**Background**

An automation supplier sells motors through its web catalogue to small machine builders, who bolt one to each driven axis. Motors travel singly by parcel. Noisy bearings, moisture and failed encoders cause most returns. The supplier needs a permanent-magnet servo motor with an incremental encoder, without gearbox, brake or drive.

**Goals**

- 7.7 Nm continuously at 2,000 rpm and 15.4 Nm peak, in 40 °C air, bolted to a metal machine flange.
- Smooth turning at low speed, for indexing.
- 500 N sideways at the middle of the shaft end and 200 N inward along it; 20,000 hours of bearing life at 2,000 rpm.
- Bearings and encoder can be changed without unsoldering the winding.
- The power cable can leave to the rear or to either side.
- 10,000 motors a year, at a factory cost of 230 dollars or less.

**Constraints**

- Mount: 130 mm square flange, four M8 cap screws on a 145 mm circle, and a 120 H7 bore in the machine.
- Shaft end: plain, 24 h6, 58 mm long, with an M8 centre thread, for the customers' clamping hubs.
- Drive: three-phase 230 V, a 5 V encoder input for 2,500 lines with commutation tracks, and an input for a Pt1000 winding sensor.
- Connectors: M23 for power and M17 for signals. The cable plugs are 28 mm and 23 mm across.
- At most 170 mm long behind the mounting face, and 120 mm from shaft axis to the top of the connectors.
- At most 9.5 kg, so that one person can lift it into place.
- IP54 against dust and splashes.
- The maker is a metalworking and moulding shop. Its presses give one piece a stroke.

---

## What the shaft and winding must carry

The belt's 500 N acts 29 mm ahead of the mounting face. With bearing centres 16.5 and 100 mm behind that face, the front bearing carries 500 × 129 / 83.5 = 772 N and the rear one 272 N. Peak torque is 15.4 Nm. At 2,000 rpm the continuous output is 7.7 × 209 = 1.6 kW, and the losses must leave mainly through the flange.

## Torque inside a 130 mm square

The flange leaves room for a 120 mm stator. A 76 mm rotor and a 55 mm stack need a shear of 7.7 / (2π × 0.038² × 0.055) = 15 kPa in the air gap at rated torque.

| Stator | For | Against |
|---|---|---|
| Coils spanning several teeth | links more flux per turn | crossing end turns need lacing, phase insulation and length |
| Twelve separate teeth, wound singly | fuller slots | 12 × 110 = 1,320 press strokes a stack |
| **Closed rings, each tooth wound by needle** | 110 strokes a stack, short end turns | a 2.6 mm lane in each slot stays free for the needle |

One piece a stroke settles it. Twelve teeth face eight poles. Each coil has 175 turns of 0.5 mm wire, and a phase's four coils lie in parallel. An estimated 0.84 mWb a tooth gives 3/2 × 4 × 175 × 0.00084 × √2 = 1.25 Nm/A, or about 1.2 after the skew. Rated torque then takes 6.4 A and peak torque 13 A. The back voltage, about 146 V between lines, leaves room under 230 V.

## Turning without steps

Twelve teeth and eight poles cog 24 times a turn, every 15°. Two magnet rows set 7.5° apart oppose each other's main cogging. The rotor sheet's key lies 3.75° off a pole, so one sheet serves both packs and the second pack is turned over. A 0.2 mm glass band holds the magnets and leaves 0.6 mm to the stator.

## Heat and the price of steel

Hot copper loses about 3 × 6.4² × 0.92 Ω = 113 W. With an estimated 23 W in the iron and 14 W elsewhere, the total is 150 W. At an estimated 0.58 K/W through the flange, the winding reaches 40 + 87 = 127 °C.

Steel of 0.35 mm would save some 9 W and 5 K. It costs more, and takes 157 strokes a stack instead of 110. The cost aim keeps 0.5 mm M400-50A. Resin round the end turns carries their heat to the iron and the housing.

## A body in three lengths

A one-piece cast pot would need core draft: 54 × tan 2° = 1.9 mm a side to turn away at one end of the stator's bore. An extruded housing between two cast shields has a straight bore and straight bolt passages. Four M5 × 90 bolts enter from the rear, so the mounting face stays clear. Peak torque puts 15.4 / 0.0675 = 228 N across the joint at the bolts' radius, which takes 228 / 0.15 = 1,520 N of clamping; four M5 bolts give some 20,000 N.

The housing is shrunk on the stator with 0.18 mm of grip. Warmed from 20 to 110 °C, the aluminium outgrows the steel by 120 × 90 × 0.0000114 = 0.12 mm, which leaves 0.06 mm.

Aluminium settles the mass. The housing, shields and cover weigh an estimated 1.5 kg. In iron they would weigh 4 kg and take the motor from some 7.3 to 9.8 kg.

## Bearings that stay loaded

The sealed 6205 in front locates the shaft, so heat hardly moves the pulley. The sealed 6204 slides in its seat against three nested wave washers: 3 × 43 N/mm × 1.9 mm = 245 N. That exceeds the 200 N thrust, so the front bearing stays against its circlip.

A separate lip seal would push the front bearing back and lengthen the belt's lever. For IP54 I rely on the bearing's own contact seal.

## Encoder and cable outlets

An encoder bolted rigidly to the shield would fight every error of alignment, as it has bearings of its own. A thin steel tether stops it from turning and yields sideways.

The power elbow swivels 150° each way. A 28 mm plug passes 1.5 mm above a 23 mm signal plug and 0.5 mm above the signal connector's shell, less the swivel's play, which is still to be worked out. Six power and sensor leads bow inside the elbow to give it slack. A grommet below holds the power leads. The signal lead loops round the encoder.

## Pieces, materials and processes

| Pieces | Material | Process and what it asks |
|---|---|---|
| Shields, encoder cover | aluminium A380 | die-cast, fits machined; 1° outside draft, 2° on cores |
| Stator housing | aluminium 6063-T6 | extruded, sawn, bored; constant outline |
| Stator and rotor sheets | electrical steel M400-50A | stamped, each from its own strip |
| Shaft | steel C45 | turned, milled, seats ground |
| Slot liners | PET | cut and hot-folded |
| Tooth insulators, connection ring | PA6-GF30 V0 | injection moulded; flat parting faces |
| Four winding links | copper | blanked and rolled |
| Balance rings | stainless steel 304 | blanked, bored |
| Encoder tether | stainless spring steel 301 | blanked, formed |
| Grommets | rubber FKM | moulded |
| Cover gasket | rubber NBR | die-cut |
| Label | PET | die-cut |

Bearings, magnets, encoder, connectors, winding sensor, springs, seals and screws are bought.

## Building it, and opening it again

1. Stack and glue the stator sheets, insulate and wind them, fit the connection ring, and solder.
2. Shrink the housing on, then pot the winding.
3. Build the rotor and press on the rear bearing.
4. Fit both connector harnesses to the open rear shield.
5. Press the rotor into the front bearing, guide the stator over it, and add the rear shield and tie bolts.
6. Plug in the winding, fit and align the encoder, and close the cover.

The winding ends in a latching header that reaches through a window in the rear shield. With the cover, encoder, this plug and the tie bolts off, the shield comes away and no joint is unsoldered.

## Check against the brief

| Target | Verdict |
|---|---|
| 7.7 Nm and 15.4 Nm at 230 V | to be tested; 6.4 A and 13 A estimated |
| Continuous duty in 40 °C air | to be tested; 127 °C estimated, and the drive trips at 130 °C |
| Smooth turning | to be tested |
| 500 N sideways, 200 N inward | met: 500 N × 38 mm bends the shaft's 23.9 mm groove to 14 MPa, or 70 MPa with a notch factor of 5, against some 250 MPa for C45 in fatigue; 245 − 200 = 45 N still seats the front bearing, and its shoulder takes the thrust if the springs run weak |
| 20,000 h bearing life | met for fatigue: P = 0.56 × 772 + 1.9 × 245 = 900 N; (14,000 / 900)³ × 10⁶ / 120,000 = 31,000 h in front, the harder-worked bearing; the grease's life isn't shown, and must be worked out at running heat |
| Service without unsoldering | met |
| Cable to rear or sides | met as drawn, 150° each way; the swivel's play must still be worked out against the 0.5 mm of room |
| Flange, shaft end, drive and connectors | met: 130 mm square, 145 mm circle, 120 h7; 24 h6 × 58 mm, M8; an estimated 146 V under the drive's 230 V, 5 V, 2,500 lines, Pt1000; M23, M17 |
| 170 mm length | met, 151.2 mm |
| 120 mm to connector top | met, 107.5 mm |
| 9.5 kg | met, some 7.3 kg estimated |
| IP54 | to be tested; a leak at the shaft calls for a lip seal |
| Parcel travel, encoder life | not shown; needs a drop test in its packing, and the encoder's heat worked out against its 100 °C limit |
| 10,000 a year at 230 dollars | not costed, due before release; served by 0.5 mm steel, closed stator rings, one rotor sheet and the extruded housing |

These weak spots stay open, and the catalogue must state those that touch the customer's machine:

- Three kelvin is a thin margin. On a poorly conducting mount the motor trips below rated torque. If it trips on a good one, 0.35 mm steel must replace the 0.5 mm.
- The sensor lies between a V and a W coil, and sees phase U only indirectly, so the drive's overload trip must guard U at standstill.
- The shrink fit's hold and the stress in the housing's thin walls must be worked out over their tolerances, and need a test.
- Many other mounts with this hole circle have a 110 mm bore, and will not take the 120 mm spigot.
- The corner reliefs take M8 heads bare or on 13 mm washers, but not on 15 mm ones.
- The front shield's draft leaves the housing's edge 26.5 × tan 1° = 0.46 mm proud, so that edge needs deburring before paint.
- Turned to the right, the power connector reaches 4 mm beyond the flange.

design.py (build123d, millimetres) builds the pieces and their assembly, and ends with product, the parts list, where each made piece names the folder of its shop programs. Its other words: bodies: what moves as one, the first standing still; joins: how the copies of a body hold; joints: a tree, each at 0 in the pose drawn; holds_by: the pair that keeps a setting, or hand, or load; flexible: thin and springy; stops: copies that meet at the end of a range; cables: drawn only; order: each copy with the way it comes from, and how far; show: about six seconds of the product at work; stands: false if it is held, hung or bolted down; mounted: what a wall, door or bench holds; in_place: wound, tied or threaded where it sits; yearly: how many are made in a year; spec: the ratings, loads, sizes and flows of such a product; drives: what moves each axis; tools: tool points with their payload. Part 1 of 3:

FILE: design.py
"""Permanent-magnet servo motor, 130 mm frame: 7.7 Nm at 2,000 rpm, 12 teeth, 8 poles, incremental encoder.

The pieces on the motor's axis are drawn with X up, Y to the right and Z rearward.
A size that ends in _Z is a station on that axis, counted from the mounting face.
"""
from math import cos, degrees, radians, sin, tan

from build123d import *


# Ratings
RATED_NM, PEAK_NM, RPM = 7.7, 15.4, 2000
RADIAL_N, AXIAL_N = 500, 200

# Castings and mouldings
STOCK = 0.5
DRAFT, CORE_DRAFT, PLASTIC_DRAFT = 1, 2, 0.6
CORE = tan(radians(CORE_DRAFT))
CAST_R = 1.5
LEAD_IN = 0.5

# Frame: a square with its corners relieved behind the mounting holes
FRAME, FRAME_FLAT, FRAME_R, HOLLOW_R = 130, 89, 5, 4
FRONT_L, HOUSING_L, REAR_L, NECK_L = 26, 54, 28, 21
REAR_Z = FRONT_L + HOUSING_L
NECK_END = REAR_L + NECK_L
REGISTER_D, REGISTER_BORE, REGISTER_L, REGISTER_PLAY = 126, 120.6, 4.5, 0.04
REGISTER_SEAT_L = 4.8
CORD, SHIELD_SEAL, SEAL_GROOVE_D, SEAL_GROOVE_W, SEAL_LAND = 1.5, 123, 123.6, 2, 1
TIE_AT, TIE_M, TIE_L, TIE_HOLE, TIE_SEAT, TIE_ROOM = (38.5, 55.5), 5, 90, 5.5, 20, 6
TIE_BOSS_Z, TIE_THREAD, TIE_FLOOR = 19, 10.5, 5
LOBE_WALL, LOBE_R = 2.4, 1.5

# Front shield: flange with PCD 145 for M8 cap screws ISO 4762 on 13 mm safety washers; the spigot, h7, takes a 120 H7 bore
FLANGE_T, FLANGE_CORNER = 7, 15.5
MOUNT_PCD, MOUNT_HOLE, MOUNT_SINK = 145, 9, 11
SPIGOT_D, SPIGOT_H = 120, 3
RECESS_D, RECESS_DEPTH = 114, 3
HUB_FACE_D, HUB_FACE_Z = 66, 1.5  # behind the shaft's shoulder, so that a pulley or coupling pushed home runs clear
FRONT_WEB, FRONT_HUB_D, FRONT_HUB_Z, FRONT_LIP_D = 3.2, 60, 26.5, 46
RIBS, RIB_T, RIB_Z = 12, 3, 19

# Bearings: bore, outside, width, inner ring's outside, outer ring's bore, ball, number of balls
FRONT_BEARING = (25, 52, 15, 33.6, 42.4, 7.9, 9)  # 6205-2RS
REAR_BEARING = (20, 47, 14, 28.6, 38.4, 7.9, 8)  # 6204-2RS
FRONT_BEARING_Z = 9
FRONT_SHOULDER_Z = FRONT_BEARING_Z + FRONT_BEARING[2]
REAR_BEARING_Z = 93
BEARING_R, BEARING_SEAL_T, BEARING_SEAL_SUNK = 1, 1.2, 0.3
CIRCLIP_D, CIRCLIP_BACK, CIRCLIP_TIP, CIRCLIP_T, CIRCLIP_GROOVE = 55, 4.7, 2.7, 2, 2.15  # DIN 472, 52 x 2
SNAP_BORE, SNAP_BACK, SNAP_TIP, SNAP_LUG, SNAP_T, SNAP_GROOVE = 23.9, 3, 2, 4.4, 1.2, 1.3  # DIN 471, 25 x 1.2
# Three nested wave washers of 43 N/mm each, squeezed 1.9: 245 N, and over the rated thrust with 0.3 more room
WAVE_D, WAVE_BORE, WAVE_T, WAVE_FREE, WAVES, WAVE_NEST, WAVE_ROOM = 46.4, 38.8, 0.5, 3.9, 3, 3, 3
WAVE_WORK = WAVE_ROOM - (WAVE_NEST - 1) * WAVE_T
WAVE_Z = REAR_BEARING_Z + REAR_BEARING[2]

# Rear shield, from its joint face
NECK, NECK_FLAT, NECK_HOLLOW, NECK_R = 104, 51, 36, 4
NECK_WALL, REAR_WEB = 4.5, 3
REAR_HUB_D, REAR_HUB_FROM, REAR_HUB_TO, REAR_HUB_HOLE = 56, 12, 33, 30
GUSSETS, GUSSET_TURN, GUSSET_REACH = 4, -12, 37
WINDOW_R, WINDOW_ARC, WINDOW_CORNER = (30.5, 43), (6, 66), 2
EARTH_AT, EARTH_FACE, EARTH_BOSS_D, EARTH_M, EARTH_SCREW_L = (36, -18), 34, 9, 4, 8
LUG_T, LUG_L, SPRING_WASHER_T = 0.8, 12, 0.5
REAR_SEAT_D, SPRING_FLOOR, STACK_ROOM = REAR_BEARING[1] + 0.02, WAVE_Z + WAVE_ROOM - REAR_Z, 8
POWER_PAD_H = 2
SIGNAL_PAD_H, PAD_THREAD, PAD_SOLID = 3, 4.8, 23

# Encoder cover
COVER_T, HOOD_L = 9, 21
COVER_WALL, COVER_SEAT, COVER_BOSS_D, COVER_BOSS_TIE, COVER_CBORE = 3, 4.5, 12, 8, 8
COVER_SCREWS, COVER_M, COVER_SCREW_L, COVER_HOLE, COVER_THREAD = (40, 91), 4, 12, 4.5, 8.5
PILOT_AT, PILOT_W, PILOT_T, PILOT_H = 47.1, 6, 2.4, 3.2
GASKET_T, GASKET_GAP, LAND_D = 1.5, 1.2, 7
COVER_Z = REAR_Z + NECK_END + GASKET_GAP
LABEL_W, LABEL_L, LABEL_T, LABEL_Z = 27, 21, 0.2, 59

# Stator
SHEET, SHEETS, STACK_Z = 0.5, 110, 32
STACK = SHEET * SHEETS
STACK_END_Z = STACK_Z + STACK
# The housing's grip eases by 0.0014 a kelvin: 0.06 is left at 110 C, and holds some 300 Nm
STATOR_D, STATOR_BORE, STATOR_GRIP, LEDGE_D = 120, 77.6, 0.18, 118
RELIEF_W, RELIEF_DEPTH = 1.1, 0.3
TEETH, TOOTH_W, SLOT_MOUTH, SLOT_FROM, SLOT_TO, SLOT_R = 12, 10.5, 3, 40.6, 53.6, 0.6
TOOTH_PITCH = 360 / TEETH
TOOTH_ANGLES = [k * TOOTH_PITCH for k in range(TEETH)]
STATOR_TURN = 3  # brings a gap between the ring's tabs under the power receptacle
DOWEL_D, DOWEL_L, DOWEL_NOTCH, DOWEL_GROOVE, DOWEL_TURN = 3, 40, 3.1, 3.4, STATOR_TURN + 2 * TOOTH_PITCH
LINER_T, LINER_R, LINER_GAP, LINER_PROUD = 0.25, 0.5, 4, 2.5
LINER_L = STACK + 2 * LINER_PROUD
# Needle wound: at 0.56 over its enamel the wire fills 67% of a coil's 64 mm2, beside the needle's lane
COIL_TURNS, WIRE_D, NEEDLE_LANE = 175, 0.5, 2.6
COIL_FROM, COIL_TO, COIL_TOP_TO, COIL_INSIDE = 41.2, 53.1, 51.8, TOOTH_W + 2 * LINER_T
SADDLE_R, SADDLE_WALL = 1, 1.5
SADDLE_H = LINER_PROUD + SADDLE_R
CHEEK_T, CHEEK_H, INNER_CHEEK_H, INNER_CHEEK_W, OUTER_CHEEK_W = 1.3, 11, 8.5, 16, 22
PEG_AT, PEG_D, PEG_L, PEG_POST_D, STACK_HOLE, STACK_PIN_L = 55.8, 2, 1.6, 3, 2.5, 2.8
SENSOR_AT, SENSOR_L, SENSOR_PROUD, SENSOR_WIRE_D = 44, 12, 4, 0.8

# Connection ring and its header
RING_Z = STACK_END_Z + CHEEK_H
RING_D, RING_H, RING_FLOOR, RING_GROOVE, RING_WALL = 115.2, 3.4, 1, 1, 1.3
LINK_T, LINK_H, TAB_W, TAB_H, TAB_OFFSET = 0.8, 1.8, 2.4, 2.2, 3.5
LINK_R = {"N": 44, "U": 46.5, "V": 49, "W": 51.5}
RING_BORE, RING_RIM = LINK_R["N"] - RING_GROOVE / 2 - RING_WALL, LINK_R["W"] + RING_GROOVE / 2 + RING_WALL
TAB_Z = RING_Z + RING_FLOOR + LINK_H + TAB_H - 0.8
COIL_END_AT, COIL_END_FROM = 41.5, 7.5
HEADER_AT, HEADER_TURN, HEADER_PITCH, HEADER_WALL, HEADER_H, HEADER_DEPTH = 36.5, 1.5 * TOOTH_PITCH, 3.5, 1.1, 13, 8
WINDING_PLUG, WINDING_PLUG_L = (7.2, 10.6), 15
LATCH_W, LATCH_T, LATCH_BARB, LATCH_AT = 4, 0.8, 0.5, 2.5
HEADER = [size + 2 * HEADER_WALL for size in WINDING_PLUG]
HEADER_Z, SHELF_W = RING_Z + RING_FLOOR, HEADER[1] + 2.2
LEAD_TAB, LINK_WIRE_D, SENSOR_HOLE_AT = {"U": HEADER_TURN - 6, "V": HEADER_TURN, "W": HEADER_TURN + 6}, 1.25, 40
# The resin's height over each end of the stack, its nose round the header, and its channel for the power leads
POTTING_FRONT, POTTING_REAR, NOSE_FROM, NOSE_W = 11.5, 17, 30.5, 17
CHANNEL_TURN, CHANNEL_W, CHANNEL_Z, CHANNEL_SLOPE, RING_NOTCH_AT = TOOTH_PITCH / 2, 12.5, 102, 45, 55

# Rotor
POLES, SKEW = 8, 7.5
CORE_D, CORE_BORE, CORE_HOLES, CORE_HOLE, CORE_HOLE_AT = 68, 32, 4, 3, 24
MAGNET_ARC, MAGNET_CROWN, MAGNET_EDGE = 41, 4, 1.4
POLE_RIB_W, POLE_RIB_H = 2, 1.2
ROTOR_D = CORE_D + 2 * MAGNET_CROWN
BAND_T = 0.2
KEY_W, KEY_DEPTH, KEY_PLAY = 5, 2, 0.2
BALANCE_T, BALANCE_HOLES, BALANCE_HOLE, BALANCE_HOLE_AT = 3, 12, 5, 31

# Shaft: end 24 h6 x 58 with a centre hole DIN 332 M8, bearing seats k5
SHAFT_D, SHAFT_OUT, SHAFT_CHAMFER, STEP_CHAMFER = 24, 58, 1, 0.3
CENTRE_M, CENTRE_THREAD, CENTRE_SINK = 8, 19, 12
SEAT_GRIP, CORE_GRIP = 0.01, 0.04
FRONT_SHOULDER_D, REAR_SHOULDER_D, COLLAR_D, COLLAR_L = 31, 26, 40, 3
COLLAR_Z = STACK_Z - BALANCE_T
KEYWAY_Z, CORE_SEAT_END_Z = COLLAR_Z + 0.5, STACK_END_Z + BALANCE_T + 1
TAIL_D, STUB_D, STUB_L, STUB_PLAY, STUB_M, STUB_THREAD, STUB_SINK = 16, 10, 17, 0.02, 4, 10, 5.5

# Encoder and tether
ENCODER_Z, ENCODER_D, ENCODER_BODY_L, ENCODER_L = 117, 48, 12, 26
ENCODER_HUB_D, ENCODER_HUB_L, HUB_PROUD, HUB_SCREW_L = 15, 24, 1, 16
ENCODER_PAD_AT, ENCODER_PAD_D, ENCODER_PAD_Z, ENCODER_THREAD = 25, 6, 125, 7
DISC_D, DISC_AT, DISC_T, TRACK_AT = 38, 14, 1, 16.5
BOARD_D, BOARD_AT, BOARD_T = 45, 18, 1.6
PLUG_W, PLUG_H, PLUG_FROM, PLUG_TO, PLUG_AT, PLUG_GRIP = 10, 4, 16, 27, 22, 0.06
TETHER_Z, TETHER_T, TETHER_D, TETHER_BORE, TETHER_BEND = 114, 0.3, 44, 28, 1.2
LEG_W, LEG_R, LEG_TOP_Z, OUTER_LEG_AT, FOOT_Z, FOOT_TO = 12, 2, 129, 28, 124, 40
TETHER_AT, TETHER_SLOT, TETHER_THREAD, POST_D = 35, 4, 6.5, 8
TETHER_FACE = FOOT_Z - REAR_Z
M3_HOLE, M3_SCREW_L = 3.4, 6

# Power receptacle: M23 flange, 25.7 square with M3 holes 19.8 apart
POWER_Y, POWER_Z, POWER_FLANGE, POWER_SCREWS, BASE_T = 18, 95, 25.7, 19.8, 2
POWER_OPENING, POWER_SEAL, GROMMET_LEDGE = 18, 19, 1
POWER_LEAD_D, SENSOR_LEAD_D, SIGNAL_LEAD_D, POWER_GROMMET_L, SIGNAL_GROMMET_L, GROMMET_GRIP = 2, 1.2, 3.4, 4, 6, 0.4
# The six leads lie side by side, each so far from the middle of their row
LEAD_ROW = {"earth": -4.2, "W": -2.2, "V": -0.2, "U": 1.8, "T+": 3.4, "T-": 4.6}
ROW_W, ROW_AT, RISER_AT, BOW_AT, BOW_H = 10.4, 3, 37, -5.5, 31.5
NECK_D, NECK_BLEND, SWIVEL_AT, SWIVEL_GAP = 24, 3, 9.5, 1.4
SWIVEL_D, SWIVEL_TOP, WAY_D, SWIVEL = 19.6, 14.5, 17, 150
ELBOW_W, ELBOW_H, ELBOW_BLOCK_L, ELBOW_RIB_W, ELBOW_RIB_H = 22.4, 40.5, 14, 13, 3
BARREL_D, BARREL_AT, BARREL_L = 26, 26.5, 42
SEAM_W, SEAM_DEPTH, COLLAR_RING_L, ELBOW_FOOT_H = 0.5, 0.4, 4, 2
MOUTH_D, MOUTH_L = 25, 9
INSERT_D, INSERT_FROM, INSERT_L, PIN_AT, POWER_PIN_D, POWER_PIN_L = 20.5, 26, 12, 5.2, 2, 24

# Signal receptacle: M17 mouth on an angle box
SIGNAL_Y, SIGNAL_Z, SIGNAL_BOX, SIGNAL_H = -3, 119, (25, 18), 24
SIGNAL_FLANGE, SIGNAL_SCREWS, SIGNAL_OPENING, SIGNAL_SEAL, SIGNAL_NOSE_L = (38, 20), (32, 11), 14, 15, 3
SIGNAL_MOUTH_D, SIGNAL_MOUTH_AT, SIGNAL_MOUTH_L = 17, 11.5, 22  # low enough for a 28 mm power plug to swing over a 23 mm signal plug
SIGNAL_INSERT_D, SIGNAL_INSERT_FROM, SIGNAL_INSERT_L, SIGNAL_PIN_D, SIGNAL_PIN_L = 14, 12, 5, 0.8, 10

# Screws: pitch and tap drill; head, its height and the key; washer's bore, outside and thickness
THREAD = {3: (0.5, 2.5), 4: (0.7, 3.3), 5: (0.8, 4.2), 8: (1.25, 6.8)}
CAP_HEAD = {3: (5.5, 3, 2.5), 4: (7, 4, 3), 5: (8.5, 5, 4)}
WASHER = {3: (3.2, 7, 0.5), 4: (4.3, 9, 0.8)}

ON = (Align.CENTER, Align.CENTER, Align.MIN)
UNDER = (Align.CENTER, Align.CENTER, Align.MAX)
POWER_PAD = Plane((FRAME / 2 + POWER_PAD_H, POWER_Y, POWER_Z - REAR_Z), x_dir=(0, 1, 0), z_dir=(1, 0, 0))
SIGNAL_PAD = Plane((NECK / 2 + SIGNAL_PAD_H, SIGNAL_Y, SIGNAL_Z - REAR_Z), x_dir=(0, 1, 0), z_dir=(1, 0, 0))


def polar(r, angle):
    return r * cos(radians(angle)), r * sin(radians(angle))


def fourfold(*points):
    """The points, and their copies a quarter, a half and three quarters of a turn on."""
    return [(x * c - y * s, x * s + y * c, *rest) for c, s in ((1, 0), (0, 1), (-1, 0), (0, -1)) for x, y, *rest in points]


def corners(w, h):
    return [(-w / 2, -h / 2), (w / 2, -h / 2), (w / 2, h / 2), (-w / 2, h / 2)]


MOUNT_HOLES = fourfold(polar(MOUNT_PCD / 2, 45))
TIE_HOLES = fourfold(TIE_AT)
COVER_HOLES = corners(*COVER_SCREWS)
POWER_HOLES = corners(POWER_SCREWS, POWER_SCREWS)
SIGNAL_HOLES = corners(*SIGNAL_SCREWS)
TETHER_HOLES = [(0, -TETHER_AT), (0, TETHER_AT)]
ENCODER_PADS = [Plane((side * ENCODER_PAD_AT, 0, ENCODER_PAD_Z - ENCODER_Z), z_dir=(side, 0, 0)) for side in (-1, 1)]
HEADER_WAYS = {name: (row * HEADER_PITCH / 2, (k - 1) * HEADER_PITCH) for row, names in ((1, "UVW"), (-1, ("T-", "T+", "spare"))) for k, name in enumerate(names)}


# Sketches and cutters that several pieces share

def level(z):
    return Plane.XY.offset(z)


def outline(points, plane=Plane.XY):
    """A polygon; a third number rounds that corner."""
    if sum(a[0] * b[1] - a[1] * b[0] for a, b in zip(points, points[1:] + points[:1])) < 0:
        points = points[::-1]
    with BuildSketch(plane) as sketch:
        Polygon(*[p[:2] for p in points], align=None)
        for x, y, radius in (p for p in points if len(p) == 3):
            fillet(sketch.vertices().sort_by_distance((x, y, 0))[0], radius)
    return sketch.sketch


def section(*points):
    """Half a section through the axis, as (radius, z), to be revolved."""
    return outline(list(points), Plane.XZ)


def annulus(outside, bore, plane=Plane.XY):
    with BuildSketch(plane) as sketch:
        Circle(outside / 2)
        Circle(bore / 2, mode=Mode.SUBTRACT)
    return sketch.sketch


def circles(d, places, plane=Plane.XY):
    with BuildSketch(plane) as sketch:
        with Locations(*places):
            Circle(d / 2)
    return sketch.sketch


def sector(inner, outer, start, end, plane=Plane.XY):
    with BuildSketch(plane) as sketch:
        with BuildLine():
            for r in (inner, outer):
                CenterArc((0, 0), r, start, end - start)
            for angle in (start, end):
                Line(polar(inner, angle), polar(outer, angle))
        make_face()
    return sketch.sketch


def flange_outline(z=0):
    a, b = FRAME / 2, FRAME / 2 - FLANGE_CORNER
    return outline(fourfold((a, b, 3), (b, a, 3)), level(z))


def frame_outline(z=0):
    a, b = FRAME / 2, FRAME_FLAT / 2
    return outline(fourfold((a, b, FRAME_R), (b, b, HOLLOW_R), (b, a, FRAME_R)), level(z))


def lobe_pocket(bolted, start, reach):
    """A wedge-shaped hollow outside the register, from so far to so far from the middle of a flat."""
    size = FRAME / 2 - LOBE_WALL, reach - start
    with BuildSketch() as wedge:
        with Locations((start, 0) if bolted else (0, start)):
            Rectangle(*(size[::-1] if bolted else size), align=(Align.MIN, Align.MIN))
        Circle(REGISTER_D / 2 + STOCK + 0.2, mode=Mode.SUBTRACT)
        fillet(wedge.vertices(), LOBE_R)
    return wedge.sketch


def lobe_pockets(z, bolted, reach=FRAME_FLAT / 2 - LOBE_WALL, pad_edge=0):
    """Hollows in the lobes that the tie bolts pass, or in the other four; the top one keeps clear of a pad."""
    with BuildSketch(level(z)) as sketch:
        for k, start in enumerate((pad_edge, 0, 0, 0)):
            add(lobe_pocket(bolted, start, reach), rotation=90 * k)
    return sketch.sketch


def neck_corners(inset):
    """Half width, half flat and hollow corner of the encoder neck, so far inside its skin."""
    run, rise = NECK_HOLLOW - NECK_FLAT / 2, NECK / 2 - NECK_HOLLOW
    slope = (run**2 + rise**2) ** 0.5
    return NECK / 2 - inset, NECK_FLAT / 2 - inset * (slope - run) / rise, NECK_HOLLOW - inset * slope / (run + rise)


def neck_outline(z=0, inset=0):
    a, b, c = neck_corners(inset)
    return outline(fourfold((a, b, NECK_R), (c, c, 2), (b, a, NECK_R)), level(z))


def neck_room(z, inset):
    """The room inside the neck's wall, less the bosses of the cover screws."""
    with BuildSketch(level(z)) as sketch:
        add(neck_outline(0, inset))
        with Locations(*corners(*(pitch + COVER_BOSS_TIE for pitch in COVER_SCREWS))):
            RectangleRounded(COVER_BOSS_D + COVER_BOSS_TIE, COVER_BOSS_D + COVER_BOSS_TIE, COVER_BOSS_D / 2 - 2, mode=Mode.SUBTRACT)
        sharp = [v for v in sketch.vertices() if all(e.geom_type == GeomType.LINE for e in sketch.edges() if e.distance_to(v) < 1e-6)]
        fillet(sharp, CAST_R)
    return sketch.sketch


def hood_outline(z=0, inset=0):
    a, b, c = neck_corners(inset)
    side = NECK_HOLLOW - 1 - inset
    shoulder = a - (side - b) * (a - c) / (c - b)
    half = [(shoulder, -side, 2), (a, -b, NECK_R), (a, b, NECK_R), (shoulder, side, 2)]
    return outline(half + [(-x, -y, r) for x, y, r in half], level(z))


def face_at(part, z):
    """The largest flat face at that level."""
    return part.faces().filter_by(Plane.XY).filter_by_position(Axis.Z, z - 0.01, z + 0.01).sort_by(SortBy.AREA)[-1]


def drilled_depth(m, thread):
    return thread + 1.6 * THREAD[m][0]


def tapped_hole(m, thread):
    """Cutter for a blind tapped hole that goes down from z = 0, with its chamfer and drill point."""
    r, depth = THREAD[m][1] / 2, drilled_depth(m, thread)
    with BuildPart() as part:
        revolve(section((0, 0), (m / 2 + 0.2, 0), (m / 2, -0.2), (m / 2, -thread), (r, -thread), (r, -depth), (0, -depth - 0.6 * r)), Axis.Z)
    return part.part


def register_cut(face, way):
    """What the lathe takes off a shield's joint face and its grooved register, which points that way along Z."""
    r, floor, bore = (REGISTER_D - REGISTER_PLAY) / 2, SEAL_GROOVE_D / 2, REGISTER_BORE / 2
    points = [(FRAME, 0), (r, 0), (r, SEAL_LAND), (floor, SEAL_LAND), (floor, SEAL_LAND + SEAL_GROOVE_W), (r, SEAL_LAND + SEAL_GROOVE_W),
              (r, REGISTER_L - LEAD_IN), (r - LEAD_IN, REGISTER_L), (bore - 3, REGISTER_L), (bore - 3, REGISTER_L + 2), (FRAME, REGISTER_L + 2)]
    return section(*[(x, face + way * z) for x, z in points])


# Housing

def cast_front_shield():
    """The die casting, with stock on the faces that are turned. The die parts at its front face."""
    web, joint, rim, hub_end = RECESS_DEPTH + FRONT_WEB, FRONT_L + STOCK, FRONT_L + REGISTER_L + STOCK, FRONT_HUB_Z
    wall, hub, seat, lip = REGISTER_BORE / 2, FRONT_HUB_D / 2, FRONT_BEARING[1] / 2 - STOCK / 2, FRONT_LIP_D / 2 - STOCK
    nose = -SPIGOT_H - STOCK
    with BuildPart() as part:
        extrude(flange_outline(-STOCK), FLANGE_T + STOCK, taper=DRAFT)
        extrude(frame_outline(-STOCK), joint + STOCK, taper=DRAFT)
        # Spigot and register
        revolve(section((0, nose), (SPIGOT_D / 2 + STOCK - 0.2, nose), (SPIGOT_D / 2 + STOCK, 0), (0, 0)), Axis.Z)
        revolve(section((0, FRONT_L), (REGISTER_D / 2 + STOCK, FRONT_L), (REGISTER_D / 2 + STOCK - 0.3, rim), (0, rim)), Axis.Z)
        # Recess between spigot and hub
        revolve(section((0, nose), (RECESS_D / 2 + 0.3, nose), (RECESS_D / 2 - 0.6, RECESS_DEPTH, 2), (HUB_FACE_D / 2 + 0.9, RECESS_DEPTH, 2),
                        (HUB_FACE_D / 2 - 0.2, HUB_FACE_Z - STOCK), (0, HUB_FACE_Z - STOCK)), Axis.Z, mode=Mode.SUBTRACT)
        # Room for the end turns, and ribs from hub to wall
        revolve(section((0, rim), (wall, rim), (wall - (rim - web) * CORE, web, 1), (hub + (hub_end - web) * CORE, web, CAST_R), (hub, hub_end, 1), (0, hub_end)),
                Axis.Z, mode=Mode.SUBTRACT)
        with BuildSketch(level(web - 1)):
            with PolarLocations((hub + wall) / 2, RIBS):
                Rectangle(wall - hub + 2, RIB_T)
        extrude(amount=RIB_Z - web + 1, taper=CORE_DRAFT)
        # Cored bearing seat, mounting holes and corner pockets, with the bosses of the tie bolts
        shoulder = FRONT_SHOULDER_Z - STOCK
        revolve(section((0, -STOCK), (seat, -STOCK), (seat - 0.8, shoulder, 0.8), (lip, shoulder), (lip - 0.3, hub_end), (0, hub_end)), Axis.Z, mode=Mode.SUBTRACT)
        extrude(circles(MOUNT_HOLE - STOCK, MOUNT_HOLES, level(-STOCK)), FLANGE_T + STOCK, taper=3, mode=Mode.SUBTRACT)
        for pockets, floor in ((lobe_pockets(joint, False), LOBE_WALL), (lobe_pockets(joint, True), TIE_BOSS_Z),
                               (lobe_pockets(joint, True, TIE_AT[0] - TIE_M), LOBE_WALL)):
            extrude(pockets, floor - joint, taper=CORE_DRAFT, mode=Mode.SUBTRACT)
        with Locations(*[(x, y, TIE_BOSS_Z) for x, y in TIE_HOLES]):
            Cone(1.4, 2, drilled_depth(TIE_M, TIE_THREAD) + 2.6, align=UNDER, mode=Mode.SUBTRACT)
    return part.part


def make_front_shield():
    spigot, seat, groove = SPIGOT_D / 2, FRONT_BEARING[1] / 2, FRONT_BEARING_Z - CIRCLIP_T
    with BuildPart() as part:
        add(cast_front_shield())
        # Mounting face and spigot
        revolve(section((FRAME, 0), (spigot, 0), (spigot, LEAD_IN - SPIGOT_H), (spigot - LEAD_IN, -SPIGOT_H), (0, -SPIGOT_H), (0, -FLANGE_T), (FRAME, -FLANGE_T)),
                Axis.Z, mode=Mode.SUBTRACT)
        # Hub face, circlip groove and bearing seat H7
        revolve(section((0, -1), (HUB_FACE_D / 2 + 1, -1), (HUB_FACE_D / 2 + 1, HUB_FACE_Z), (seat + 1, HUB_FACE_Z), (seat, HUB_FACE_Z + 1),
                        (seat, FRONT_SHOULDER_Z), (FRONT_LIP_D / 2, FRONT_SHOULDER_Z), (FRONT_LIP_D / 2, FRONT_HUB_Z + 1), (0, FRONT_HUB_Z + 1)),
                Axis.Z, mode=Mode.SUBTRACT)
        with Locations((0, 0, groove)):
            Cylinder(CIRCLIP_D / 2, CIRCLIP_GROOVE, align=ON, mode=Mode.SUBTRACT)
        revolve(register_cut(FRONT_L, 1), Axis.Z, mode=Mode.SUBTRACT)
        with Locations(*[Pos(x, y) * Rot(180, 0, 0) for x, y in MOUNT_HOLES]):
            CounterSinkHole(MOUNT_HOLE / 2, MOUNT_SINK / 2, FLANGE_T + 1, 90)
        with Locations(*[(x, y, TIE_BOSS_Z) for x, y in TIE_HOLES]):
            add(tapped_hole(TIE_M, TIE_THREAD), mode=Mode.SUBTRACT)
    return part.part


def housing_profile():
    """The extruded section: a bolt passage in each lobe, and a groove for the stator's dowel where the wall is thick."""
    with BuildSketch() as sketch:
        add(frame_outline())
        Circle(LEDGE_D / 2 - STOCK, mode=Mode.SUBTRACT)
        SlotCenterPoint(polar(STATOR_D / 2 - DOWEL_D, DOWEL_TURN), polar(STATOR_D / 2, DOWEL_TURN), DOWEL_GROOVE, mode=Mode.SUBTRACT)
        add(circles(TIE_HOLE + 0.3, fourfold(TIE_AT, TIE_AT[::-1])), mode=Mode.SUBTRACT)
    return sketch.sketch


def make_stator_housing():
    """The stator spreads it by 0.15, so its seats get their last cut after shrinking; here they are cut to size at once"""
    seat, bore, ledge = REGISTER_D / 2, (STATOR_D - STATOR_GRIP) / 2, STACK_Z - FRONT_L
    rear = HOUSING_L - REGISTER_SEAT_L
    with BuildPart() as part:
        extrude(housing_profile(), HOUSING_L)
        # A seat for each shield, and the stator's bore with the ledge that it stops on
        revolve(section((0, 0), (seat + LEAD_IN, 0), (seat, 2 * LEAD_IN), (seat, REGISTER_SEAT_L), (LEDGE_D / 2, REGISTER_SEAT_L), (LEDGE_D / 2, ledge),
                        (bore, ledge), (bore, rear - LEAD_IN), (bore + LEAD_IN, rear), (seat, rear), (seat, HOUSING_L - 2 * LEAD_IN),
                        (seat + LEAD_IN, HOUSING_L), (0, HOUSING_L)), Axis.Z, mode=Mode.SUBTRACT)
        with Locations((0, 0, ledge)):
            Cylinder(STATOR_D / 2 + RELIEF_DEPTH, RELIEF_W, align=ON, mode=Mode.SUBTRACT)
    return part.part


def opening_core():
    """The tapered pin of the slide that cores the power leads' opening."""
    r, length = POWER_OPENING / 2 - GROMMET_LEDGE - STOCK / 2, POWER_OPENING - 1
    with BuildPart() as part:
        with Locations(POWER_PAD.offset(2 * STOCK)):
            Cone(r - length * tan(radians(3)), r, length, align=UNDER)
    return part.part


def cast_rear_shield():
    """The die casting, with stock on the faces that are machined. The die parts at its joint face."""
    rim, web, end = -REGISTER_L - STOCK, REAR_L - REAR_WEB, NECK_END + STOCK
    wall, hub, seat = REGISTER_BORE / 2 - STOCK / 2, REAR_HUB_D / 2, REAR_BEARING[1] / 2 - STOCK / 2
    hub_face, floor = REAR_HUB_FROM - STOCK, SPRING_FLOOR - STOCK
    with BuildPart() as part:
        extrude(frame_outline(-STOCK), REAR_L + STOCK, taper=DRAFT)
        fillet(part.edges().group_by(Axis.Z)[-1], CAST_R)
        extrude(neck_outline(REAR_L), end - REAR_L, taper=DRAFT)
        fillet(face_at(part, REAR_L).inner_wires()[0].edges(), 1)
        revolve(section((0, rim), (REGISTER_D / 2 + STOCK - 0.3, rim), (REGISTER_D / 2 + STOCK, 0), (0, 0)), Axis.Z)
        # Pads of the two receptacles
        for pad, width, start, stop in ((POWER_PAD, POWER_FLANGE + 1, -STOCK, REAR_L), (SIGNAL_PAD, SIGNAL_FLANGE[0] + 3, REAR_L, end)):
            with BuildSketch(level(start)):
                with Locations((pad.origin.X + STOCK + 0.2, pad.origin.Y)):
                    Rectangle(7, width, align=(Align.MAX, Align.CENTER))
            extrude(amount=stop - start, taper=DRAFT)
        # Recesses for the heads of the tie bolts
        with BuildSketch(level(TIE_SEAT)):
            with Locations(*fourfold((TIE_AT[0] + TIE_ROOM, TIE_AT[1] + TIE_ROOM))):
                RectangleRounded(4 * TIE_ROOM, 4 * TIE_ROOM, 5)
        extrude(amount=REAR_L - TIE_SEAT + 1, taper=-CORE_DRAFT, mode=Mode.SUBTRACT)
        # Winding room round the bearing hub
        revolve(section((0, rim), (wall, rim), (wall - (web - rim) * CORE, web, 1), (hub + (web - hub_face) * CORE, web, CAST_R), (hub, hub_face), (0, hub_face)),
                Axis.Z, mode=Mode.SUBTRACT)
        for k in range(GUSSETS):
            turned = Plane.XY.rotated((0, 0, GUSSET_TURN + k * 360 / GUSSETS))
            root = [(hub - 2, -RIB_T / 2), (GUSSET_REACH, -RIB_T / 2), (GUSSET_REACH, RIB_T / 2), (hub - 2, RIB_T / 2)]
            tip = [(hub - 2, -RIB_T / 3), (hub - 1, -RIB_T / 3), (hub - 1, RIB_T / 3), (hub - 2, RIB_T / 3)]
            loft([outline(tip, turned.offset(REAR_HUB_FROM + 1)), outline(root, turned.offset(web + 1))])
        # Encoder room and the hub's closed end
        extrude(neck_room(end, NECK_WALL), REAR_L - end, taper=CORE_DRAFT, mode=Mode.SUBTRACT)
        fillet(face_at(part, REAR_L).edges(), 0.6)
        revolve(section((0, web), (hub + 0.5, web), (hub, REAR_HUB_TO, CAST_R), (0, REAR_HUB_TO)), Axis.Z)
        # The earth screw's boss, and the tether's posts, each tied to the wall by a rib and cored from the front
        with Locations((*EARTH_AT, EARTH_FACE + STOCK)):
            Cone(EARTH_BOSS_D / 2 + 0.4, EARTH_BOSS_D / 2, EARTH_FACE + STOCK - web - 1, align=UNDER)
            Cone(1.1, 1.55, EARTH_FACE + STOCK - REAR_L, align=UNDER, mode=Mode.SUBTRACT)
        extrude(circles(POST_D, TETHER_HOLES, level(TETHER_FACE + STOCK)), web + 1 - TETHER_FACE - STOCK, taper=-CORE_DRAFT)
        with BuildSketch(level(TETHER_FACE - 2)):
            with PolarLocations(TETHER_AT + 2, 2, 90):
                Rectangle(NECK / 2 - NECK_WALL + 1 - TETHER_AT - 2, RIB_T - 1, align=(Align.MIN, Align.CENTER))
        extrude(amount=web + 3 - TETHER_FACE, taper=-CORE_DRAFT)
        with Locations(*[(x, y, web) for x, y in TETHER_HOLES]):
            Cone(2.4, 1.9, TETHER_FACE - web - drilled_depth(3, TETHER_THREAD) - 3, align=ON, mode=Mode.SUBTRACT)
        # Window in the web, for the winding's header and the leads of its plug
        with BuildSketch(level(REAR_L - REAR_WEB / 2)) as window:
            add(sector(*WINDOW_R, *WINDOW_ARC))
            fillet(window.vertices(), WINDOW_CORNER)
        extrude(amount=REAR_WEB / 2, both=True, taper=-5, mode=Mode.SUBTRACT)
        # Cored wire opening, bearing seat and corner pockets
        add(opening_core(), mode=Mode.SUBTRACT)
        revolve(section((0, hub_face), (seat, hub_face), (seat - 0.7, floor, 0.8), (REAR_HUB_HOLE / 2 + 0.3, floor), (REAR_HUB_HOLE / 2, REAR_HUB_TO), (0, REAR_HUB_TO)),
                Axis.Z, mode=Mode.SUBTRACT)
        for pockets, top in ((lobe_pockets(-STOCK, False, pad_edge=POWER_Y + PAD_SOLID / 2), web), (lobe_pockets(-STOCK, True), TIE_SEAT - TIE_FLOOR),
                             (lobe_pockets(-STOCK, True, TIE_AT[0] - TIE_ROOM - LOBE_WALL), web - REAR_WEB)):
            extrude(pockets, top + STOCK, taper=CORE_DRAFT, mode=Mode.SUBTRACT)
        # The bosses of the cover screws are cored from both ends
        with Locations(*[(x, y, web) for x, y in COVER_HOLES]):
            Cone(3.8, 3.2, NECK_END - web - drilled_depth(COVER_M, COVER_THREAD) - 3, align=ON, mode=Mode.SUBTRACT)
        with Locations(*[(x, y, end) for x, y in COVER_HOLES]):
            Cone(1.1, 1.55, COVER_THREAD, align=UNDER, mode=Mode.SUBTRACT)
    return part.part


def make_rear_shield():
    seat, floor, clear = REAR_SEAT_D / 2, SPRING_FLOOR, STACK_ROOM
    with BuildPart() as part:
        add(cast_rear_shield())
        revolve(register_cut(0, -1), Axis.Z, mode=Mode.SUBTRACT)
        # Room for the end of the stack, and the sliding seat G6 of the rear bearing
        with Locations((0, 0, clear)):
            Cylinder(REGISTER_BORE / 2, clear + REGISTER_L, align=UNDER, mode=Mode.SUBTRACT)
        revolve(section((0, clear), (REAR_HUB_D / 2 + 1, clear), (REAR_HUB_D / 2 + 1, REAR_HUB_FROM), (seat + LEAD_IN, REAR_HUB_FROM),
                        (seat, REAR_HUB_FROM + LEAD_IN), (seat, floor), (0, floor)), Axis.Z, mode=Mode.SUBTRACT)
        # Cover face, tether posts, and a bare face for the earth lug
        with Locations((0, 0, NECK_END)):
            Box(FRAME, FRAME, 2, align=ON, mode=Mode.SUBTRACT)
        extrude(circles(POST_D + 1, TETHER_HOLES, level(TETHER_FACE)), 2, mode=Mode.SUBTRACT)
        extrude(circles(EARTH_BOSS_D + 1, [EARTH_AT], level(EARTH_FACE)), 2, mode=Mode.SUBTRACT)
        extrude(circles(TIE_HOLE, TIE_HOLES), TIE_SEAT + 1, mode=Mode.SUBTRACT)
        extrude(circles(EARTH_M, [EARTH_AT], level(EARTH_FACE)), REAR_L - REAR_WEB - EARTH_FACE, mode=Mode.SUBTRACT)
        with Locations(*[(x, y, NECK_END) for x, y in COVER_HOLES]):
            add(tapped_hole(COVER_M, COVER_THREAD), mode=Mode.SUBTRACT)
        with Locations(*[(x, y, TETHER_FACE) for x, y in TETHER_HOLES]):
            add(tapped_hole(3, TETHER_THREAD), mode=Mode.SUBTRACT)
        # Receptacle pads: an opening that passes the lead's plug, a ledge for the grommet, and four M3 holes that stay blind, as they lie outside the seal
        for pad, length, opening, ledge, holes in ((POWER_PAD, 2 * REAR_L, POWER_OPENING, POWER_GROMMET_L, POWER_HOLES),
                                                   (SIGNAL_PAD, SIGNAL_FLANGE[1] + 1, SIGNAL_OPENING, SIGNAL_GROMMET_L, SIGNAL_HOLES)):
            with Locations(pad):
                Box(NECK_FLAT, length, 2, align=ON, mode=Mode.SUBTRACT)
                Cylinder(opening / 2, ledge, align=UNDER, mode=Mode.SUBTRACT)
                Cylinder(opening / 2 - GROMMET_LEDGE, opening - 2, align=UNDER, mode=Mode.SUBTRACT)
                add([Pos(x, y) * tapped_hole(3, PAD_THREAD) for x, y in holes], mode=Mode.SUBTRACT)
    return part.part


def cast_encoder_cover():
    """The die casting, with stock on its sealing face, where the die parts."""
    with BuildPart() as part:
        extrude(neck_outline(-STOCK), COVER_T + STOCK, taper=DRAFT)
        extrude(hood_outline(-STOCK), HOOD_L + STOCK, taper=DRAFT)
        fillet(part.edges().group_by(Axis.Z)[-1], 1.2)
        extrude(neck_room(-STOCK, COVER_WALL), COVER_T - COVER_WALL + STOCK, taper=CORE_DRAFT, mode=Mode.SUBTRACT)
        extrude(hood_outline(-STOCK, COVER_WALL), HOOD_L - COVER_WALL + STOCK, taper=CORE_DRAFT, mode=Mode.SUBTRACT)
        fillet(face_at(part, HOOD_L - COVER_WALL).edges(), 1)
        # Four ribs end in pilots that enter the neck
        for z, height in ((COVER_T - 1, (0, 1)), (HOOD_L - 1, (1, 0))):
            with BuildSketch(level(z)):
                with PolarLocations(PILOT_AT - 0.3, 2, 90 * height[1]):
                    RectangleRounded(7.6, PILOT_W + 3, 2)
            extrude(amount=-z - STOCK, taper=CORE_DRAFT)
        with BuildSketch(level(-STOCK)):
            with PolarLocations(PILOT_AT + (STOCK - PILOT_T) / 2, 4):
                Rectangle(PILOT_T + STOCK, PILOT_W)
        extrude(amount=STOCK - PILOT_H, taper=5)
        # A land round each screw bears on the neck, and sets the gasket's squeeze
        extrude(circles(LAND_D + 3 * STOCK, COVER_HOLES, level(-STOCK)), -GASKET_GAP, taper=10)
        # Pockets for the screw heads, and cored leads for the drill
        with Locations(*[(x, y, COVER_SEAT) for x, y in COVER_HOLES]):
            Cone(COVER_CBORE / 2 - 0.1, COVER_CBORE / 2 + 0.25, COVER_T - COVER_SEAT, align=ON, mode=Mode.SUBTRACT)
            Cone(COVER_M / 2 - 0.3, COVER_M / 2, COVER_SEAT, align=UNDER, mode=Mode.SUBTRACT)
    return part.part


def make_encoder_cover():
    with BuildPart() as part:
        add(cast_encoder_cover())
        # The sealing face is milled round the pilots and the lands
        with BuildSketch():
            Rectangle(FRAME, FRAME)
            Rectangle(2 * PILOT_AT, 2 * PILOT_W, mode=Mode.SUBTRACT)
            Rectangle(2 * PILOT_W, 2 * PILOT_AT, mode=Mode.SUBTRACT)
            add(circles(LAND_D, COVER_HOLES), mode=Mode.SUBTRACT)
        extrude(amount=-PILOT_H - 1, mode=Mode.SUBTRACT)
        extrude(circles(2 * LAND_D, COVER_HOLES, level(-GASKET_GAP)), -PILOT_H, mode=Mode.SUBTRACT)
        tips = part.edges().group_by(Axis.Z)[0]
        chamfer(tips.sort_by_distance((0, 0, 0))[-4:], LEAD_IN)
        extrude(circles(COVER_HOLE, COVER_HOLES), COVER_T, both=True, mode=Mode.SUBTRACT)
    return part.part


def make_cover_gasket():
    with BuildPart() as part:
        with BuildSketch():
            add(neck_outline(0, 0.4))
            add(neck_room(0, NECK_WALL - 0.3), mode=Mode.SUBTRACT)
            add(circles(LAND_D + 0.5, COVER_HOLES), mode=Mode.SUBTRACT)
        extrude(amount=GASKET_T)
    return part.part


def make_label():
    with BuildPart() as part:
        with BuildSketch():
            RectangleRounded(LABEL_W, LABEL_L, 1)
        extrude(amount=LABEL_T)
    return part.part


# Stator

def slot_corners(inset, radius):
    """A slot along X between two parallel-sided teeth, so far inside the iron."""
    half = radians(TOOTH_PITCH / 2)
    near, far = SLOT_FROM + inset, SLOT_TO - inset
    a, b = ((x * sin(half) - TOOTH_W / 2 - inset) / cos(half) for x in (near, far))
    return [(near, -a, radius), (far, -b, radius), (far, b, radius), (near, a, radius)]


def slot_outline():
    with BuildSketch() as sketch:
        add(outline(slot_corners(0, SLOT_R)))
        with Locations((STATOR_BORE / 2 + 0.5, 0)):
            RectangleRounded(5, SLOT_MOUTH, 0.5)
    return sketch.sketch


def make_stator_lamination():
    """The notch takes the dowel that clocks the stator while the hot housing is dropped over it."""
    with BuildPart() as part:
        with BuildSketch() as sheet:
            add(annulus(STATOR_D, STATOR_BORE))
            with PolarLocations(0, TEETH, TOOTH_PITCH / 2):
                add(slot_outline(), mode=Mode.SUBTRACT)
            with PolarLocations(PEG_AT, TEETH):
                Circle(STACK_HOLE / 2, mode=Mode.SUBTRACT)
            with Locations((STATOR_D / 2, 0)):
                Circle(DOWEL_NOTCH / 2, mode=Mode.SUBTRACT)
            fillet(sheet.vertices().group_by(Axis.X)[-1], 0.3)
        extrude(amount=SHEET)
    return part.part


def make_slot_liner():
    """It stands proud of both ends of the stack, which keeps the wire off the punched edges."""
    with BuildPart() as part:
        with BuildSketch():
            add(outline(slot_corners(0, LINER_R + LINER_T)))
            add(outline(slot_corners(LINER_T, LINER_R)), mode=Mode.SUBTRACT)
            with Locations((SLOT_FROM, 0)):
                Rectangle(2, LINER_GAP, mode=Mode.SUBTRACT)
        extrude(amount=LINER_L)
    return part.part


def slot_end(depth, y):
    """How far out along a tooth, at y from its middle, the slot beside it has that depth."""
    half = radians(TOOTH_PITCH / 2)
    return (depth - abs(y) * sin(half)) / cos(half)


CHEEKS = [(SLOT_FROM - CHEEK_T, INNER_CHEEK_W, INNER_CHEEK_H), (SLOT_TO, OUTER_CHEEK_W, CHEEK_H)]


def cheek_corners(depth, width, inset):
    """A cheek follows the lips or the floors of both slots, behind their liners; its ends are rounded."""
    across = (inset - width / 2, -TOOTH_W / 2, TOOTH_W / 2, width / 2 - inset)
    points = [(slot_end(depth + inset, y), y) for y in across] + [(slot_end(depth + CHEEK_T - inset, y), y) for y in across[::-1]]
    return [(x, y, 0.4) if abs(y) > TOOTH_W / 2 else (x, y) for x, y in points]


def make_tooth_insulator():
    """A saddle that lifts the turns over the liners' ends, two cheeks, a pin into the stack and a peg for the connection ring."""
    inner, outer, w = slot_end(SLOT_FROM, TOOTH_W / 2), slot_end(SLOT_TO, TOOTH_W / 2), TOOTH_W / 2
    with BuildPart() as part:
        extrude(outline([(-w, 0), (w, 0), (w, SADDLE_H, SADDLE_R), (-w, SADDLE_H, SADDLE_R)], Plane.YZ.offset(inner - 0.5)), outer - inner + 1)
        for depth, width, height in CHEEKS:
            loft([outline(cheek_corners(depth, width, z * tan(radians(PLASTIC_DRAFT))), level(z)) for z in (0, height)], ruled=True)
        with Locations((PEG_AT, 0, 0)):
            Cone(PEG_POST_D / 2, PEG_POST_D / 2 - CHEEK_H * tan(radians(PLASTIC_DRAFT)), CHEEK_H, align=ON)
        with BuildSketch():
            with Locations(((inner + outer) / 2, 0)):
                RectangleRounded(outer - inner - 1, TOOTH_W - 2 * SADDLE_WALL, 1)
        extrude(amount=SADDLE_H - SADDLE_WALL, taper=CORE_DRAFT, mode=Mode.SUBTRACT)
        with Locations((PEG_AT, 0, CHEEK_H)):
            Cylinder(PEG_D / 2 - 0.05, PEG_L, align=ON)
        with Locations((PEG_AT, 0, 0)):
            Cylinder(STACK_HOLE / 2 - 0.05, STACK_PIN_L, align=UNDER)
        ends = part.edges().group_by(Axis.Z)
        chamfer(ends[0] + ends[-1], 0.3)
    return part.part


def make_coil():
    """The turns round one tooth, from the liner to the needle's lane, drawn as their envelope about the middle of the stack"""
    w, half = COIL_INSIDE / 2, radians(TOOTH_PITCH / 2)
    lane = [(x, x * tan(half) - NEEDLE_LANE / 2 / cos(half)) for x in (COIL_TOP_TO, COIL_FROM)]
    with BuildPart() as part:
        with BuildLine(Plane.YZ) as turn:
            FilletPolyline((w, 0), *[(-y, -z) for y, z in corners(COIL_INSIDE, STACK + 2 * SADDLE_H)], (w, -1), radius=SADDLE_R)
            Line((w, -1), (w, 0))
        sweep(outline([(COIL_FROM, w), (COIL_TO, w), *lane]), turn.wire())
    return part.part


def make_winding_sensor():
    """A Pt1000 in a double insulating sleeve, wedged between two coils where they leave their slot."""
    with BuildPart() as part:
        Cylinder(NEEDLE_LANE / 2, SENSOR_L, align=UNDER)
        fillet(part.edges().group_by(Axis.Z)[0], 1)
    return part.part


def potted_wires():
    """Diameter, angle on the stator and corners (radius, sideways, station) of each wire that lies in the resin."""
    ends = [(angle + TAB_OFFSET, "UVW"[k % 3]) for k, angle in enumerate(TOOTH_ANGLES)] + [(angle - TAB_OFFSET, "N") for angle in TOOTH_ANGLES]
    face, sensor = HEADER_AT + HEADER[0] / 2, STACK_END_Z + SENSOR_PROUD
    return [
        # Both ends of every coil, past the ring's bore to a tab
        *[(WIRE_D, angle, [(COIL_END_AT, 0, STACK_END_Z + COIL_END_FROM), (COIL_END_AT, 0, TAB_Z), (LINK_R[name] - LINK_T / 2, 0, TAB_Z)]) for angle, name in ends],
        # From each phase link, and from the sensor, to the header
        *[(LINK_WIRE_D, angle, [(LINK_R[name] - LINK_T / 2, 0, TAB_Z), (face / cos(radians(angle - HEADER_TURN)), 0, TAB_Z)]) for name, angle in LEAD_TAB.items()],
        *[(SENSOR_WIRE_D, HEADER_TURN, [(SENSOR_AT, y, sensor), (SENSOR_AT, y, sensor + 1.5), (SENSOR_HOLE_AT, y, HEADER_Z - 2), (SENSOR_HOLE_AT, y, HEADER_Z)])
          for y in (-0.6, 0.6)]]


def lane_outline():
    """What the winding leaves free of a slot along X: its mouth, and the needle's lane."""
    start = STATOR_BORE / 2 + 0.1
    with BuildSketch() as sketch:
        with Locations((start, 0)):
            Rectangle(COIL_FROM - start, SLOT_MOUTH, align=(Align.MIN, Align.CENTER))
            Rectangle(COIL_TO - start, NEEDLE_LANE, align=(Align.MIN, Align.CENTER))
    return sketch.sketch

def potted_end(height):
    """The resin round one coil's end turns, from the stack's face; the insulator's room in it is drawn without draft"""
    half, play, w = TOOTH_PITCH / 2, 0.2, COIL_INSIDE / 2
    inner, outer = slot_end(SLOT_FROM - play, TOOTH_W / 2), slot_end(SLOT_TO + play, TOOTH_W / 2)
    with BuildPart() as part:
        revolve(Rot(0, 0, -half) * section((STATOR_BORE / 2, 0), (LEDGE_D / 2, 0), (LEDGE_D / 2, STACK_Z - FRONT_L - REGISTER_SEAT_L),
                                           (LEDGE_D / 2 - height * CORE, height, 1), (STATOR_BORE / 2, height)), Axis.Z, TOOTH_PITCH)
        extrude(outline([(-w, 0), (w, 0), (w, SADDLE_H, SADDLE_R), (-w, SADDLE_H, SADDLE_R)], Plane.YZ.offset(inner)), outer - inner, mode=Mode.SUBTRACT)
        with BuildSketch():
            with PolarLocations(0, 2, -half, 2 * TOOTH_PITCH):
                add(outline([corner[:2] for corner in slot_corners(-play, 0)]))
                add(lane_outline(), mode=Mode.SUBTRACT)
        extrude(amount=LINER_PROUD, mode=Mode.SUBTRACT)
        for depth, width, cheek in CHEEKS:
            extrude(outline([corner[:2] for corner in cheek_corners(depth, width, 0)]), cheek, mode=Mode.SUBTRACT)
        with Locations((PEG_AT, 0, 0)):
            Box(PEG_POST_D + 1, PEG_POST_D, CHEEK_H, align=ON, mode=Mode.SUBTRACT)
            Cylinder(PEG_D / 2, CHEEK_H + PEG_L, align=ON, mode=Mode.SUBTRACT)
        add(Pos(0, 0, -STACK / 2) * make_coil(), mode=Mode.SUBTRACT)
    return part.part


def wire_room(d, points):
    """A wire's way through the resin, a little into what it ends on."""
    points = [Vector(point) for point in points]
    for end, before in ((0, 1), (-1, -2)):
        points[end] += (points[end] - points[before]).normalized() * 0.2
    with BuildPart() as part:
        with BuildLine() as way:
            FilletPolyline(*points, radius=3 * d) if len(points) > 2 else Line(*points)
        with BuildSketch(Plane(points[0], z_dir=points[1] - points[0])):
            Circle(d / 2 + 0.03)
        sweep(path=way.wire())
    return part.part


def ring_notch(z=0):
    """Where the connection ring's flange gives way to the power leads."""
    with BuildSketch(level(z)) as sketch:
        with PolarLocations(RING_NOTCH_AT, 1, CHANNEL_TURN):
            RectangleRounded(CHANNEL_W, CHANNEL_W + 3, 1, align=(Align.MIN, Align.CENTER))
    return sketch.sketch


def make_potting():
    """Epoxy round the end turns, the sensor, and the ring with all its soldered joints; it wets the housing's ledge.
    It is poured on a straight mandrel, between two cups that seal on the housing's shoulders; the rear cup sets its height."""
    top, edge, out = STACK_END_Z + POTTING_REAR, RING_RIM + 0.5, STATOR_D / 2
    channel = [(NOSE_FROM, top + 1), (NOSE_FROM, CHANNEL_Z), (edge, CHANNEL_Z), (out, CHANNEL_Z - (out - edge) * tan(radians(CHANNEL_SLOPE))), (out, top + 1)]
    with BuildPart() as ring_room:
        revolve(section((RING_BORE, RING_Z), (RING_D / 2, RING_Z), (RING_D / 2, HEADER_Z), (RING_RIM, HEADER_Z), (RING_RIM, RING_Z + RING_H), (RING_BORE, RING_Z + RING_H)), Axis.Z)
        extrude(ring_notch(RING_Z), RING_FLOOR, mode=Mode.SUBTRACT)
    with BuildPart() as rear:
        with PolarLocations(0, TEETH):
            add(Pos(0, 0, STACK_END_Z) * potted_end(POTTING_REAR))
        # Nose round the header's foot, and the channel in which the power leads pass over the ring
        with BuildSketch(level(RING_Z - 1)):
            with PolarLocations(NOSE_FROM, 1, HEADER_TURN):
                RectangleRounded(RING_BORE - NOSE_FROM, NOSE_W, 2, align=(Align.MIN, Align.CENTER))
        extrude(amount=top - RING_Z + 1)
        extrude(Rot(0, 0, CHANNEL_TURN) * section(*channel), CHANNEL_W / 2, both=True, mode=Mode.SUBTRACT)
        # Room of the ring with its links, of the header, and of the wires
        add(ring_room.part, mode=Mode.SUBTRACT)
        with Locations(Rot(0, 0, HEADER_TURN) * Pos(HEADER_AT, 0, RING_Z)):
            Box(*HEADER, HEADER_H, align=ON, mode=Mode.SUBTRACT)
            with Locations((1, 0, 0)):
                Box(HEADER[0] + 2.2, SHELF_W, RING_H - 1, align=ON, mode=Mode.SUBTRACT)
        add([*(Pos(0, 0, HEADER_Z) * link(name) for name in LINK_R), *(Rot(0, 0, angle) * wire_room(d, points) for d, angle, points in potted_wires())], mode=Mode.SUBTRACT)
    with BuildPart() as part:
        with BuildSketch(level(STACK_Z)):
            with PolarLocations(0, TEETH, TOOTH_PITCH / 2):
                add(lane_outline())
        extrude(amount=STACK)
        with PolarLocations(0, TEETH):
            add(Pos(0, 0, STACK_Z) * Rot(180, 0, 0) * potted_end(POTTING_FRONT))
        add(rear.part)
        with Locations(Rot(0, 0, HEADER_TURN) * Pos(SENSOR_AT, 0, STACK_END_Z + SENSOR_PROUD)):
            Box(NEEDLE_LANE, SLOT_MOUTH + 1, SENSOR_L, align=UNDER, mode=Mode.SUBTRACT)
    return part.part


def make_connection_ring():
    """Four grooves for the links, whose walls carry the wires clear of them, and a shelf with two ribs that seats the header."""
    lean = 0.05
    with BuildPart() as part:
        revolve(section((RING_BORE, 0), (RING_D / 2, 0), (RING_D / 2 - lean, RING_FLOOR), (RING_RIM, RING_FLOOR), (RING_RIM - lean, RING_H), (RING_BORE + 2 * lean, RING_H)), Axis.Z)
        for r in LINK_R.values():
            a, b = r - RING_GROOVE / 2, r + RING_GROOVE / 2
            revolve(section((a, RING_FLOOR), (b, RING_FLOOR), (b + lean, RING_H), (a - lean, RING_H)), Axis.Z, mode=Mode.SUBTRACT)
        with PolarLocations(PEG_AT, TEETH):
            Cylinder(PEG_D / 2, RING_FLOOR, align=ON, mode=Mode.SUBTRACT)
        extrude(ring_notch(), RING_FLOOR, taper=-3, mode=Mode.SUBTRACT)
        shelf, inner = Plane.XY.rotated((0, 0, HEADER_TURN)), HEADER_AT - HEADER[0] / 2
        with BuildSketch(shelf):
            with Locations((inner, 0)):
                Rectangle(RING_BORE + 0.3 - inner, SHELF_W, align=(Align.MIN, Align.CENTER))
        extrude(amount=RING_H - 1, taper=PLASTIC_DRAFT)
        with BuildSketch(shelf.offset(RING_FLOOR)):
            Circle(RING_BORE)
            Rectangle(2 * RING_BORE, HEADER[1] + 0.2, align=(Align.MIN, Align.CENTER), mode=Mode.INTERSECT)
        extrude(amount=RING_H, mode=Mode.SUBTRACT)
        extrude(circles(3, [(SENSOR_HOLE_AT, 0)], shelf), RING_FLOOR, mode=Mode.SUBTRACT)
    return part.part


def keyed_outline(play=0):
    """The section of the winding's plug: two cut corners let it in one way only."""
    a, b = (size / 2 + play for size in WINDING_PLUG)
    return outline([(-a, -b), (a - 1, -b), (a, 1 - b), (a, b - 1), (a - 1, b), (-a, b)])


def make_winding_header():
    floor, side = HEADER_H - HEADER_DEPTH, HEADER[1] / 2
    with BuildPart() as part:
        Box(*HEADER, HEADER_H, align=ON)
        extrude(Pos(0, 0, floor) * keyed_outline(0.05), HEADER_DEPTH, mode=Mode.SUBTRACT)
        chamfer(face_at(part, HEADER_H).inner_wires()[0].edges(), 0.4)
        with Locations(*[(x, y, floor) for x, y in HEADER_WAYS.values()]):
            Box(1, 1, HEADER_DEPTH - 2, align=ON)
        barb = HEADER_H - LATCH_AT
        extrude(outline([(side, barb), (side + LATCH_BARB, barb), (side, barb + 1.5)], Plane.YZ), LATCH_W / 2, both=True)
    return part.part


def make_winding_plug():
    """Six crimp contacts and a thumb latch; it passes the power receptacle's opening and the web's window."""
    side, hook, top = HEADER[1] / 2 + 0.05, HEADER_DEPTH - LATCH_AT - 0.05, WINDING_PLUG_L
    arm = side + LATCH_BARB
    with BuildPart() as part:
        extrude(keyed_outline(), top)
        extrude(circles(POWER_LEAD_D + 0.2, HEADER_WAYS.values()), top, mode=Mode.SUBTRACT)
        extrude(outline([(WINDING_PLUG[1] / 2, top), (WINDING_PLUG[1] / 2, top - 1.5), (arm, top - 1.5), (arm, hook), (side, hook), (arm, hook - 1.2),
                         (arm + LATCH_T, hook - 1.2), (arm + LATCH_T, top)], Plane.YZ), LATCH_W / 2, both=True)
    return part.part


def link_tabs(name):
    """Angles of a link's tabs: one for each coil end, and on a phase link one for its wire to the header."""
    if name == "N":
        return [k * TOOTH_PITCH - TAB_OFFSET for k in range(TEETH)]
    return sorted([LEAD_TAB[name], *(k * TOOTH_PITCH + TAB_OFFSET for k in range("UVW".index(name), TEETH, 3))])


def link(name):
    """A copper strip on edge, rolled to its groove, with solder tabs."""
    r, tabs = LINK_R[name], link_tabs(name)
    tab = degrees(TAB_W / r)
    with BuildPart() as part:
        extrude(sector(r - LINK_T / 2, r + LINK_T / 2, tabs[0] - tab, tabs[-1] + tab), LINK_H, dir=(0, 0, 1))
        for angle in tabs:
            extrude(sector(r - LINK_T / 2, r + LINK_T / 2, angle - tab / 2, angle + tab / 2, level(LINK_H)), TAB_H, dir=(0, 0, 1))
    return part.part


def make_star_link():
    return link("N")


def make_link_u():
    return link("U")


def make_link_v():
    return link("V")


def make_link_w():
    return link("W")


# Rotor

def shaft_steps():
    """Diameter, start and end of each step, from the output end to the encoder's."""
    ends = [(SHAFT_D, 0), (FRONT_BEARING[0] + SEAT_GRIP, FRONT_SHOULDER_Z), (FRONT_SHOULDER_D, COLLAR_Z - COLLAR_L), (COLLAR_D, COLLAR_Z),
            (CORE_BORE + CORE_GRIP, CORE_SEAT_END_Z), (REAR_SHOULDER_D, REAR_BEARING_Z), (REAR_BEARING[0] + SEAT_GRIP, WAVE_Z + 1),
            (TAIL_D, ENCODER_Z), (STUB_D - STUB_PLAY, ENCODER_Z + STUB_L)]
    return [(d, start, end) for (d, end), start in zip(ends, [-SHAFT_OUT] + [z for _, z in ends])]


def step_chamfer(d):
    return SHAFT_CHAMFER if d == SHAFT_D else STEP_CHAMFER
